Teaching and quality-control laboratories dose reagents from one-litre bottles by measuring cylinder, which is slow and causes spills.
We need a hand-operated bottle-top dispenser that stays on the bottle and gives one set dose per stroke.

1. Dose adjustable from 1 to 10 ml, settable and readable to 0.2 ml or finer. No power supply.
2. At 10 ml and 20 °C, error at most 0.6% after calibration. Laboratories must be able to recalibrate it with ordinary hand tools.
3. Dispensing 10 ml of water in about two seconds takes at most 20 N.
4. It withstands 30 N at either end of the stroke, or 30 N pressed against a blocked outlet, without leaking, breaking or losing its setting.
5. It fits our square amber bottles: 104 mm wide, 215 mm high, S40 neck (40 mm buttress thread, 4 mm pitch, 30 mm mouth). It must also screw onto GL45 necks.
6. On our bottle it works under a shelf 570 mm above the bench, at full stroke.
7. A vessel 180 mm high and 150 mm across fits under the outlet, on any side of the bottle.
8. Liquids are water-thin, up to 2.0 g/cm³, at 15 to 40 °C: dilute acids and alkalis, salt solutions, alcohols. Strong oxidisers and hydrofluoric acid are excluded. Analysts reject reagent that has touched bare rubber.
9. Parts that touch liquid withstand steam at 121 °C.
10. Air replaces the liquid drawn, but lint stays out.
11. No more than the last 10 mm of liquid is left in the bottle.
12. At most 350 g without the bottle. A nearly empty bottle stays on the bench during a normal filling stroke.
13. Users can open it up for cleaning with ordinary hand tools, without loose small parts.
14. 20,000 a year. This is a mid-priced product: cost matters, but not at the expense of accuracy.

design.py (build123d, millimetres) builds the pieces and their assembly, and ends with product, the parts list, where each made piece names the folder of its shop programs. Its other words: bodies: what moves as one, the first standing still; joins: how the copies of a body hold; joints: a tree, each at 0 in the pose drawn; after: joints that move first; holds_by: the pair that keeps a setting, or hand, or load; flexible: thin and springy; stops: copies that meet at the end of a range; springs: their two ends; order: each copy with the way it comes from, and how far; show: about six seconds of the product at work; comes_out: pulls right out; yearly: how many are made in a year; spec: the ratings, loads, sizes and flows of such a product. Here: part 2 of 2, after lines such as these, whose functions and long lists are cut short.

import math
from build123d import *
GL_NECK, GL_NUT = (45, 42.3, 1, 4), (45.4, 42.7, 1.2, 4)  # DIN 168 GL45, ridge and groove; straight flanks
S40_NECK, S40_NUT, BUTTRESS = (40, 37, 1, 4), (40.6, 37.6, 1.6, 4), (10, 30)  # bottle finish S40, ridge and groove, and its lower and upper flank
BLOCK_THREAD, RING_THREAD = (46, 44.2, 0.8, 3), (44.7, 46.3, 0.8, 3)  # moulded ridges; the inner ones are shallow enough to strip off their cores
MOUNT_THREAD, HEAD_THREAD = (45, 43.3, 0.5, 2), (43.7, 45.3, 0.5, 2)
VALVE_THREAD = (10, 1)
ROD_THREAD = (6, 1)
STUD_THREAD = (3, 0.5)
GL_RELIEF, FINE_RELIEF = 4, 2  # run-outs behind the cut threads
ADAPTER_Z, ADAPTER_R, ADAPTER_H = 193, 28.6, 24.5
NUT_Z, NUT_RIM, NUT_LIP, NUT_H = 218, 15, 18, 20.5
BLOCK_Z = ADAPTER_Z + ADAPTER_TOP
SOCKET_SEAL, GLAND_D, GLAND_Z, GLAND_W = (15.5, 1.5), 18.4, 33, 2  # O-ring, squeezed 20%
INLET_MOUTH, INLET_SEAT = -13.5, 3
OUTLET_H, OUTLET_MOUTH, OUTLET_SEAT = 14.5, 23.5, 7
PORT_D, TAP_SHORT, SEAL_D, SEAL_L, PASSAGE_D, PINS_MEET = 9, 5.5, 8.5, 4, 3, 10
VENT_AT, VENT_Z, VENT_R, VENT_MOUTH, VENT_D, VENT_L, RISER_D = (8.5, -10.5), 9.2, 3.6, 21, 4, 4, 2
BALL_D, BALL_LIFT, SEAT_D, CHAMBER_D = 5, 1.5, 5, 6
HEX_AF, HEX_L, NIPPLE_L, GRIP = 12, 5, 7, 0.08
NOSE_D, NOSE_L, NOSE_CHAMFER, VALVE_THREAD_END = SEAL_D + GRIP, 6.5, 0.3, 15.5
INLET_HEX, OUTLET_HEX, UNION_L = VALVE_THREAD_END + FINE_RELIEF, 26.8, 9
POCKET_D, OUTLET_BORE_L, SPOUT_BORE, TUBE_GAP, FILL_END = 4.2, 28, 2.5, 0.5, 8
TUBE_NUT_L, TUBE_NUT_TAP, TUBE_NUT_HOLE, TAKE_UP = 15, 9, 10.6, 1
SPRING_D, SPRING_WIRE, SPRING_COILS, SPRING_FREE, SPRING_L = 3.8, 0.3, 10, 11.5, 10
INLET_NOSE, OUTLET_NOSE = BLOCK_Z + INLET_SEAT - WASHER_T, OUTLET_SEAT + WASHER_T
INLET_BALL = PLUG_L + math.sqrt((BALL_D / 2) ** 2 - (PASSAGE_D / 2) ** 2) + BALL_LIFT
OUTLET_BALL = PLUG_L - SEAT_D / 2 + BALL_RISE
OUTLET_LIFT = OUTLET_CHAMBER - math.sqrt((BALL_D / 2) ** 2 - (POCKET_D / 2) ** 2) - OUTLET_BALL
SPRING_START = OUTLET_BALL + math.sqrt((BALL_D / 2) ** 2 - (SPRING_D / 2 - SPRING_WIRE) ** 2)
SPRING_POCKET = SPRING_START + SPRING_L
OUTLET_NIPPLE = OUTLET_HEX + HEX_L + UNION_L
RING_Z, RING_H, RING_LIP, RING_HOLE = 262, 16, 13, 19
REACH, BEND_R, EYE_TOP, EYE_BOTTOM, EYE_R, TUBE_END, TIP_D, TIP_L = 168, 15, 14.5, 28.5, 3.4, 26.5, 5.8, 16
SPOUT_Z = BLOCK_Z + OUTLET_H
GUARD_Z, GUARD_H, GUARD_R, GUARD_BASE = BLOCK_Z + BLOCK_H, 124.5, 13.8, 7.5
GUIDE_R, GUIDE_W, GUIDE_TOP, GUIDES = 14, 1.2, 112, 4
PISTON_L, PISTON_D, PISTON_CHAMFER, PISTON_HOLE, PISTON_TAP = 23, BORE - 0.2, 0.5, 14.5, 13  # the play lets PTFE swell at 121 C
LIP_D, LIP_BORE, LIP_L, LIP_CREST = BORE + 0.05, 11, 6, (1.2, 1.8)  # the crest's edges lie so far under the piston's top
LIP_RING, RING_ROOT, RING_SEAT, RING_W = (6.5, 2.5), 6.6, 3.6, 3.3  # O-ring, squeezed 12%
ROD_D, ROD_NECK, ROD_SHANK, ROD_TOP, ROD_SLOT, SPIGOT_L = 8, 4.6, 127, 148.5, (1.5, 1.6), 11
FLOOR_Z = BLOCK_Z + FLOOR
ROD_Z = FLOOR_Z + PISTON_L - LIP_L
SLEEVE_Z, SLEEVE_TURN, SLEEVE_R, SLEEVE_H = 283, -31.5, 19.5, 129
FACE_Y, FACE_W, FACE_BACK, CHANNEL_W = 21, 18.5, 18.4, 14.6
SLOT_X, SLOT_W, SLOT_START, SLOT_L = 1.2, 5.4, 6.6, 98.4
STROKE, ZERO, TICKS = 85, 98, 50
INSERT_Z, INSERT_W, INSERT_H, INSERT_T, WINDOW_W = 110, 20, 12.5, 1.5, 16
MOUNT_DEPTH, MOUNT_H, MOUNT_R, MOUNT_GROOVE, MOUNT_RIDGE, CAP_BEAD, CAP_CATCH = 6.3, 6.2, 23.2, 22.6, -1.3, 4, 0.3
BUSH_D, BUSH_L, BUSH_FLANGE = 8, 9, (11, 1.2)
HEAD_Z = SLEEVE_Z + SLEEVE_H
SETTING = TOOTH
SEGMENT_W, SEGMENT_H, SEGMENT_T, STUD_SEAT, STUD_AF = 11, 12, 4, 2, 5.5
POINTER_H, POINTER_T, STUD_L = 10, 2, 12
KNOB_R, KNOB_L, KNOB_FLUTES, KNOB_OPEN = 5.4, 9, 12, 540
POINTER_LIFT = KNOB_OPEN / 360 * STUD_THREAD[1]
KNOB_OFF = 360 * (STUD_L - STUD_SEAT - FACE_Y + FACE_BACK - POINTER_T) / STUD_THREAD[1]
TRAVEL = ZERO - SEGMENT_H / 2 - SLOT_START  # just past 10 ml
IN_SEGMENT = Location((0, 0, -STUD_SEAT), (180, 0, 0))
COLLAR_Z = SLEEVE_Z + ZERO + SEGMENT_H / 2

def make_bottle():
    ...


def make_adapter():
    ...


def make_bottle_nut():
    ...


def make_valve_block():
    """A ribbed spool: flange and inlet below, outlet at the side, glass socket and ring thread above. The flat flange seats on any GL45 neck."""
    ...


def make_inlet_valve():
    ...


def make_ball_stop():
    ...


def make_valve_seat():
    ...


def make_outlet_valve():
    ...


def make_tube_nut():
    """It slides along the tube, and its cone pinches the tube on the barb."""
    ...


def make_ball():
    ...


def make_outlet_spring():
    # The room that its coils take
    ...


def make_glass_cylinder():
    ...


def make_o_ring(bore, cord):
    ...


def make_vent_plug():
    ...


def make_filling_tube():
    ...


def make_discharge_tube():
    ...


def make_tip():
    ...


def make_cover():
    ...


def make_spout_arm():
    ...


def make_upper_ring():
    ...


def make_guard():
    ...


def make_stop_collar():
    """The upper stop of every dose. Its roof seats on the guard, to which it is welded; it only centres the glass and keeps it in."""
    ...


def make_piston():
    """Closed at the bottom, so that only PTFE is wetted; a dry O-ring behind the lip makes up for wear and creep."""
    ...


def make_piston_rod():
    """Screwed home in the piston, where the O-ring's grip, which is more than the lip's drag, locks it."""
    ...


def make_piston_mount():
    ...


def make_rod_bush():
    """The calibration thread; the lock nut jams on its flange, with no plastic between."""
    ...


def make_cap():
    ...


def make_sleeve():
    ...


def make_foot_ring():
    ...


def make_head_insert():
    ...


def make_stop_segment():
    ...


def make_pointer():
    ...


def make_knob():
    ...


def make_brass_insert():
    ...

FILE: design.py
def make_stud():
    with BuildPart() as stud:
        with BuildSketch():
            RegularPolygon(STUD_AF / 2, 6, major_radius=False)
        extrude(amount=2)
        with BuildSketch():
            Circle(STUD_THREAD[0] / 2)
        extrude(amount=-STUD_L)
    return stud.part


def make_lock_nut():
    with BuildPart() as nut:
        with BuildSketch():
            RegularPolygon(5, 6, major_radius=False)
            Circle(ROD_THREAD[0] / 2, mode=Mode.SUBTRACT)
        extrude(amount=3)
    return nut.part

def thread(male, size, start, end):
    """A thread between two points, or two heights on the piece's axis."""
    start, end = [p if isinstance(p, tuple) else (0, 0, p) for p in (start, end)]
    return {"male": male, "d": size[0], "pitch": size[1], "from": start, "to": end}


def screwed(form, turns, travel):
    """The way in of what comes down the axis and is then screwed home."""
    return {"path": [[0, 0, turns * form[3]], [0, 0, travel]], "lead": form[3], "at": [0, 0, 0]}


ON_SLEEVE = Location((0, 0, SLEEVE_Z), (0, 0, SLEEVE_TURN))
ON_FACE = ON_SLEEVE * Location((SLOT_X, -FACE_Y, ZERO - SETTING), (90, 0, 0))  # z points out of the scale face
ON_INLET = Location((0, 0, INLET_NOSE), (180, 0, 0))  # z points down the filling tube
ON_OUTLET = Location((-OUTLET_NOSE, 0, SPOUT_Z), (0, -90, 0))  # z points along the spout
OUT = ON_FACE.z_axis.direction
KNOB_AT = ON_FACE.position

if __name__ == "__main__":
    ball = make_ball()
    assembly = Compound(children=[
        Location((0, 0, 0)) * make_bottle(),  # Bottle-1
        Location((0, 0, ADAPTER_Z)) * make_adapter(),  # Adapter-1
        Location((0, 0, NUT_Z)) * make_bottle_nut(),  # Bottle nut-1
        Location((0, 0, BLOCK_Z)) * make_valve_block(),  # Valve block-1
        Location((VENT_AT[0], -VENT_MOUTH, BLOCK_Z + VENT_Z), (-90, 0, 0)) * make_vent_plug(),  # Vent plug-1
        ON_INLET * make_inlet_valve(),  # Inlet valve-1
        ON_INLET * make_ball_stop(),  # Ball stop-1
        ON_INLET * Location((0, 0, INLET_BALL)) * ball,  # Valve ball-1
        Location((0, 0, FILL_END)) * make_filling_tube(),  # Filling tube-1
        ON_OUTLET * Location((0, 0, OUTLET_BALL)) * ball,  # Valve ball-2
        ON_OUTLET * Location((0, 0, SPRING_START)) * make_outlet_spring(),  # Outlet spring-1
        ON_OUTLET * make_valve_seat(),  # Valve seat-1
        ON_OUTLET * make_outlet_valve(),  # Outlet valve-1
        ON_OUTLET * Location((0, 0, OUTLET_HEX + HEX_L + TAKE_UP)) * make_tube_nut(),  # Tube nut-1
        Location((0, 0, SPOUT_Z)) * make_discharge_tube(),  # Discharge tube-1
        Location((-REACH, 0, SPOUT_Z - TUBE_END)) * make_tip(),  # Tip-1
        Location((0, 0, SPOUT_Z)) * make_spout_arm(),  # Spout arm-1
        Location((0, 0, BLOCK_Z)) * make_cover(),  # Block cover-1
        Location((0, 0, BLOCK_Z + GLAND_Z)) * make_o_ring(*SOCKET_SEAL),  # Cylinder seal-1
        Location((0, 0, FLOOR_Z)) * make_glass_cylinder(),  # Glass cylinder-1
        Location((0, 0, GUARD_Z), (0, 0, SLEEVE_TURN + 180 / GUIDES)) * make_guard(),  # Cylinder guard-1
        Location((0, 0, RING_Z)) * make_upper_ring(),  # Upper ring-1
        Location((0, 0, COLLAR_Z)) * make_stop_collar(),  # Stop collar-1
        ON_SLEEVE * make_sleeve(),  # Sleeve-1
        ON_SLEEVE * make_foot_ring(),  # Foot ring-1
        ON_SLEEVE * Location((0, -FACE_Y, INSERT_Z), (90, 0, 0)) * make_head_insert(),  # Head insert-1
        ON_FACE * Location((0, 0, FACE_BACK - FACE_Y)) * make_stop_segment(),  # Stop segment-1
        ON_FACE * Location((0, 0, FACE_BACK - FACE_Y)) * IN_SEGMENT * make_stud(),  # Stud-1
        ON_FACE * make_pointer(),  # Pointer plate-1
        ON_FACE * Location((0, 0, POINTER_T)) * make_knob(),  # Knob-1
        ON_FACE * Location((0, 0, POINTER_T), (180, 0, 0)) * make_brass_insert(),  # Knob insert-1
        Location((0, 0, FLOOR_Z)) * make_piston(),  # Piston-1
        Location((0, 0, ROD_Z + RING_SEAT)) * make_o_ring(*LIP_RING),  # Lip ring-1
        Location((0, 0, ROD_Z)) * make_piston_rod(),  # Piston rod-1
        ON_SLEEVE * Location((0, 0, SLEEVE_H)) * make_piston_mount(),  # Piston mount-1
        Location((0, 0, HEAD_Z + MOUNT_H - BUSH_FLANGE[1])) * make_rod_bush(),  # Rod bush-1
        Location((0, 0, HEAD_Z + MOUNT_H)) * make_lock_nut(),  # Lock nut-1
        Location((0, 0, HEAD_Z)) * make_cap(),  # Cap-1
    ])

BLUE, WHITE = "#86b4e0 plastic", "#e6dedb plastic"
ABOVE, BELOW, SPOUT, INWARD = [0, 0, 1], [0, 0, -1], [-1, 0, 0], [1, 0, 0]
LOOSE = {"knob": KNOB_OPEN, "pointer": POINTER_LIFT}

product = {
    "name": "Bottle-top dispenser, 1 to 10 ml",
    "yearly": 20000,
    "pieces": {
        "Bottle": {"bought": "square amber glass reagent bottle 1 l, S40 neck", "material": "glass", "finish": "#42200e gloss"},
        "Adapter": {"folder": "adapter", "material": "PP", "finish": WHITE},
        "Bottle nut": {"folder": "bottle_nut", "material": "PP", "finish": BLUE},
        "Valve block": {"folder": "valve_block", "material": "PP", "finish": "white plastic",
                        "threads": [thread(False, VALVE_THREAD, INLET_MOUTH, INLET_SEAT - TAP_SHORT),
                                    thread(False, VALVE_THREAD, (-OUTLET_MOUTH, 0, OUTLET_H), (-OUTLET_SEAT - TAP_SHORT, 0, OUTLET_H))]},
        "Vent plug": {"bought": "porous sintered PTFE vent filter 4 x 4, 50 um pores", "material": "PTFE", "finish": "white plastic"},
        "Inlet valve": {"folder": "inlet_valve", "material": "PTFE", "finish": "white plastic", "threads": [thread(True, VALVE_THREAD, NOSE_L, VALVE_THREAD_END)]},
        "Ball stop": {"folder": "ball_stop", "material": "PTFE", "finish": "white plastic"},
        "Valve seat": {"folder": "valve_seat", "material": "PTFE", "finish": "white plastic"},
        "Outlet valve": {"folder": "outlet_valve", "material": "PTFE", "finish": "white plastic",
                         "threads": [thread(True, VALVE_THREAD, NOSE_L, VALVE_THREAD_END), thread(True, VALVE_THREAD, OUTLET_HEX + HEX_L + FINE_RELIEF, OUTLET_NIPPLE)]},
        "Valve ball": {"bought": "alumina ceramic ball 5 mm, grade 25", "material": "ceramic", "finish": "white ceramic", "grams": 0.26},
        "Outlet spring": {"bought": f"compression spring, Hastelloy C-276, wire {SPRING_WIRE}, outside {SPRING_D}, free length {SPRING_FREE}, {SPRING_COILS} coils, 0.19 N/mm",
                          "material": "nickel alloy C-276", "finish": "stainless steel", "grams": 0.08},
        "Filling tube": {"bought": "FEP tubing 8 x 6", "material": "PTFE", "finish": "clear"},
        "Discharge tube": {"bought": "FEP tubing 6 x 4", "material": "PTFE", "finish": "clear", "flexible": True},  # FEP, its bend set warm
        "Tube nut": {"folder": "tube_nut", "material": "PP", "finish": WHITE, "threads": [thread(False, VALVE_THREAD, 0, TUBE_NUT_TAP)]},
        "Tip": {"folder": "tip", "material": "PP", "finish": "#eee2e0 plastic"},
        "Spout arm": {"folder": "spout_arm", "material": "PP", "finish": WHITE},
        "Block cover": {"folder": "block_cover", "material": "PP", "finish": BLUE},
        "Glass cylinder": {"bought": "precision-bore borosilicate glass tube 16 x 12.25 x 140, ground outside", "material": "glass", "finish": "clear"},
        "Cylinder guard": {"folder": "cylinder_guard", "material": "PP", "finish": "#6f6a70 plastic"},
        "Upper ring": {"folder": "upper_ring", "material": "PP", "finish": BLUE},
        "Stop collar": {"folder": "stop_collar", "material": "PP", "finish": "#3a3638 plastic"},
        "Sleeve": {"folder": "sleeve", "material": "PP", "finish": WHITE},
        "Foot ring": {"folder": "foot_ring", "material": "PP", "finish": "#d8cec8 plastic"},
        "Head insert": {"folder": "head_insert", "material": "PP", "finish": BLUE},
        "Stop segment": {"folder": "stop_segment", "material": "PP", "finish": "#3a3638 plastic"},
        "Stud": {"bought": "ISO4017 M3x12", "finish": "stainless steel"},
        "Pointer plate": {"folder": "pointer_plate", "material": "PP", "finish": BLUE},
        "Knob": {"folder": "knob", "material": "PP", "finish": BLUE},
        "Knob insert": {"bought": "INSERT M3x6"},

        "Piston": {"folder": "piston", "material": "PTFE", "finish": "white plastic", "threads": [thread(False, ROD_THREAD, PISTON_L - LIP_L - PISTON_TAP, PISTON_L - LIP_L)]},
        "Lip ring": {"bought": "ORING 6.5x2.5", "material": "rubber FKM"},  # inside the piston, out of the liquid
        "Cylinder seal": {"bought": "FEP-encapsulated O-ring 15.5 x 1.5", "material": "rubber FKM", "finish": "black rubber"},  # the rubber is its core; only the FEP jacket is wetted
        "Piston rod": {"folder": "piston_rod", "material": "stainless steel 316", "finish": "stainless steel",
                       "threads": [thread(True, ROD_THREAD, -SPIGOT_L, -FINE_RELIEF), thread(True, ROD_THREAD, ROD_SHANK + FINE_RELIEF, ROD_TOP)]},
        "Piston mount": {"folder": "piston_mount", "material": "PP", "finish": WHITE},
        "Rod bush": {"bought": "flanged knurled heat-set insert M6 x 9, stainless", "material": "stainless steel 303", "finish": "stainless steel",
                     "threads": [thread(False, ROD_THREAD, -BUSH_L, BUSH_FLANGE[1])]},
        "Lock nut": {"bought": "ISO4035 M6", "finish": "stainless steel"},
        "Cap": {"folder": "cap", "material": "PP", "finish": BLUE},
    },
    "bodies": {
        "frame": ["Bottle-1"],
        "plunger": ["Sleeve-1", "Foot ring-1", "Head insert-1", "Piston-1", "Lip ring-1", "Piston rod-1", "Piston mount-1", "Rod bush-1", "Lock nut-1", "Cap-1"],
        "slider": ["Stop segment-1", "Stud-1"],
        "pointer": ["Pointer plate-1"],
        "knob": ["Knob-1", "Knob insert-1"],
        "inlet ball": ["Valve ball-1"],
        "outlet ball": ["Valve ball-2"],
    },
    "joins": [
        ["Bottle nut-1", "Valve block-1", "snap"],  # put on once, warm, in a press; it swivels until it is tightened
        ["Vent plug-1", "Valve block-1", "press"], ["Glass cylinder-1", "Valve block-1", "press"],
        ["Filling tube-1", "Inlet valve-1", "press"], ["Discharge tube-1", "Outlet valve-1", "press"], ["Tip-1", "Discharge tube-1", "press"],  # stretched 0.5 over barbs
        ["Spout arm-1", "Block cover-1", "snap"], ["Foot ring-1", "Sleeve-1", "snap"], ["Head insert-1", "Sleeve-1", "snap"], ["Cap-1", "Piston mount-1", "snap"],
        ["Ball stop-1", "Inlet valve-1", "press"], ["Valve seat-1", "Outlet valve-1", "press"], ["Stop segment-1", "Stud-1", "overmould"],
        ["Stop collar-1", "Cylinder guard-1", "weld"],  # ultrasonic; the horn comes down through the sleeve's head
        ["Knob insert-1", "Knob-1", "press"], ["Rod bush-1", "Piston mount-1", "press"],  # knurled, and melted in
    ],
    "joints": [
        # In use the knob is tightened again before the lift; the rod's calibration thread is locked by its nut, and has no joint
        {"name": "lift", "type": "turn-slide", "on": "frame", "moves": "plunger", "at": [0, 0, FLOOR_Z], "axis": ABOVE, "range": [0, TRAVEL],
         "after": {**LOOSE, "volume": TRAVEL - SETTING}, "holds_by": ["Piston-1", "Glass cylinder-1"]},
        {"name": "volume", "type": "slide", "on": "plunger", "moves": "slider", "at": KNOB_AT, "axis": BELOW, "range": [-SETTING, TRAVEL - SETTING],
         "after": LOOSE, "holds_by": ["Pointer plate-1", "Sleeve-1"]},
        {"name": "knob", "type": "screw", "on": "slider", "moves": "knob", "at": KNOB_AT, "axis": OUT, "pitch": STUD_THREAD[1], "range": [0, KNOB_OFF], "comes_out": True},
        {"name": "pointer", "type": "slide", "on": "slider", "moves": "pointer", "at": KNOB_AT, "axis": OUT, "range": [0, POINTER_LIFT], "after": {"knob": KNOB_OPEN}},
        {"name": "inlet", "type": "slide", "on": "frame", "moves": "inlet ball", "at": [0, 0, INLET_NOSE - INLET_BALL], "axis": ABOVE, "range": [0, BALL_LIFT], "holds_by": "load"},
        {"name": "outlet", "type": "slide", "on": "frame", "moves": "outlet ball", "at": [-OUTLET_NOSE - OUTLET_BALL, 0, SPOUT_Z], "axis": SPOUT, "range": [0, OUTLET_LIFT], "holds_by": "load"},
    ],
    "stops": [
        {"joint": "lift.slide", "at": 0, "between": ["Piston-1", "Valve block-1"]},
        {"joint": "lift.slide", "at": TRAVEL, "between": ["Stop segment-1", "Stop collar-1"]},
        {"joint": "volume", "at": -SETTING, "between": ["Stop segment-1", "Stop collar-1"]},
        {"joint": "volume", "at": TRAVEL - SETTING, "between": ["Stop segment-1", "Sleeve-1"]},
        {"joint": "inlet", "at": 0, "between": ["Valve ball-1", "Inlet valve-1"]},
        {"joint": "inlet", "at": BALL_LIFT, "between": ["Valve ball-1", "Ball stop-1"]},
        {"joint": "outlet", "at": 0, "between": ["Valve ball-2", "Valve seat-1"]},
        {"joint": "outlet", "at": OUTLET_LIFT, "between": ["Valve ball-2", "Outlet valve-1"]},
    ],
    "springs": [{"copy": "Outlet spring-1", "from": ["outlet ball", [-OUTLET_NOSE - SPRING_START, 0, SPOUT_Z]], "to": ["frame", [-OUTLET_NOSE - SPRING_POCKET, 0, SPOUT_Z]]}],
    "order": [
        {"put": ["Bottle-1"]},
        {"put": ["Adapter-1"], **screwed(S40_NUT, 5, 10)},
        {"group": "pump", "steps": [
            {"put": ["Valve block-1"]},
            {"put": ["Vent plug-1"], "from": [0, -1, 0], "travel": 10},
            {"put": ["Cylinder seal-1"], "from": ABOVE, "travel": 10},
            {"put": ["Bottle nut-1"], "from": BELOW, "travel": 20},
            {"group": "inlet", "steps": [
                {"put": ["Inlet valve-1"]},
                {"put": ["Valve ball-1"], "from": ABOVE, "travel": 15},
                {"put": ["Ball stop-1"], "from": ABOVE, "travel": 8},
            ]},
            {"put": ["@inlet"], "from": BELOW, "travel": 25},
            {"put": ["Block cover-1"], "from": ABOVE, "travel": 42},
            {"group": "outlet", "steps": [
                {"put": ["Outlet valve-1"]},
                {"put": ["Outlet spring-1"], "from": INWARD, "travel": 20},
                {"put": ["Valve ball-2"], "from": INWARD, "travel": 12},
                {"put": ["Valve seat-1"], "from": INWARD, "travel": 8},
            ]},
            {"put": ["@outlet"], "from": SPOUT, "travel": 30},
            {"put": ["Glass cylinder-1"], "from": ABOVE, "travel": 20},
            {"group": "barrel", "steps": [
                {"put": ["Cylinder guard-1"]},
                {"put": ["Upper ring-1"], "from": ABOVE, "travel": 140},
                {"group": "sleeve", "steps": [
                    {"put": ["Sleeve-1"]},
                    {"group": "stop", "steps": [{"put": ["Stop segment-1"]}, {"put": ["Stud-1"], "from": -OUT, "travel": 15}]},  # they leave the mould as one
                    {"put": ["@stop"], "path": [-12 * OUT, [0, 0, 45]]},
                    {"put": ["Pointer plate-1"], "from": OUT, "travel": 12},
                    {"group": "knob", "steps": [{"put": ["Knob-1"]}, {"put": ["Knob insert-1"], "from": -OUT, "travel": 8}]},
                    {"put": ["@knob"], "from": OUT, "travel": 10},
                    {"put": ["Head insert-1"], "from": OUT, "travel": 10},
                    {"put": ["Foot ring-1"], "from": BELOW, "travel": 10},
                ]},
                {"put": ["@sleeve"], "from": ABOVE, "travel": 120},
                {"put": ["Stop collar-1"], "from": ABOVE, "travel": 30},
            ]},
            {"put": ["@barrel"], **screwed(RING_THREAD, 4, 130)},  # only the ring need turn; it comes off the same way, to clean the glass
            {"group": "piston", "steps": [
                {"put": ["Piston rod-1"]},
                {"put": ["Lip ring-1"], "from": BELOW, "travel": 18},
                {"put": ["Piston-1"], "from": BELOW, "travel": 20},
                {"group": "mount", "steps": [{"put": ["Piston mount-1"]}, {"put": ["Rod bush-1"], "from": ABOVE, "travel": 12}]},
                {"put": ["@mount"], "from": ABOVE, "travel": 20},
                {"put": ["Lock nut-1"], "from": ABOVE, "travel": 10},
            ]},
            {"put": ["@piston"], **screwed(MOUNT_THREAD, 4, 155)},
            {"put": ["Cap-1"], "from": ABOVE, "travel": 15},
            {"group": "discharge", "steps": [
                {"put": ["Discharge tube-1"]},
                {"put": ["Tip-1"], "from": BELOW, "travel": 12},
                {"put": ["Tube nut-1"], "from": INWARD, "travel": 10},
            ]},
            {"put": ["@discharge"], "from": SPOUT, "travel": 20},
            {"put": ["Spout arm-1"], "from": ABOVE, "travel": 45},
            {"put": ["Filling tube-1"], "from": BELOW, "travel": 15},
        ]},
        {"put": ["@pump"], **screwed(GL_NUT, 4, 215)},  # only the nut need turn
    ],
    "spec": {
        "loads": [{"joint": "lift.slide", "newtons": 30}, {"in": "Glass cylinder-1", "bar": 2.5}],
        # The inlet opens on the lift and the outlet on the press, never both at once
        "flows": [{"of": "water", "bar": 2.5, "in": [0, 0, FILL_END + 8], "out": [-REACH, 0, SPOUT_Z - TUBE_END - TIP_L + 2],
                   "open": {"inlet": BALL_LIFT, "outlet": BALL_LIFT}, "shut": {"inlet": 0, "outlet": 0}, "bore": 2}],
    },
    "show": [
        {"move": LOOSE, "seconds": 0.7},
        {"move": {"volume": STROKE - SETTING}, "seconds": 1.1},
        {"move": {"knob": 0, "pointer": 0}, "seconds": 0.7},
        {"move": {"lift.slide": STROKE, "inlet": BALL_LIFT}, "seconds": 1.5},
        {"move": {"inlet": 0, "outlet": BALL_LIFT}, "seconds": 0.2},
        {"move": {"lift.slide": 0}, "seconds": 1.6},
        {"move": {"outlet": 0}, "seconds": 0.2},
    ],
}
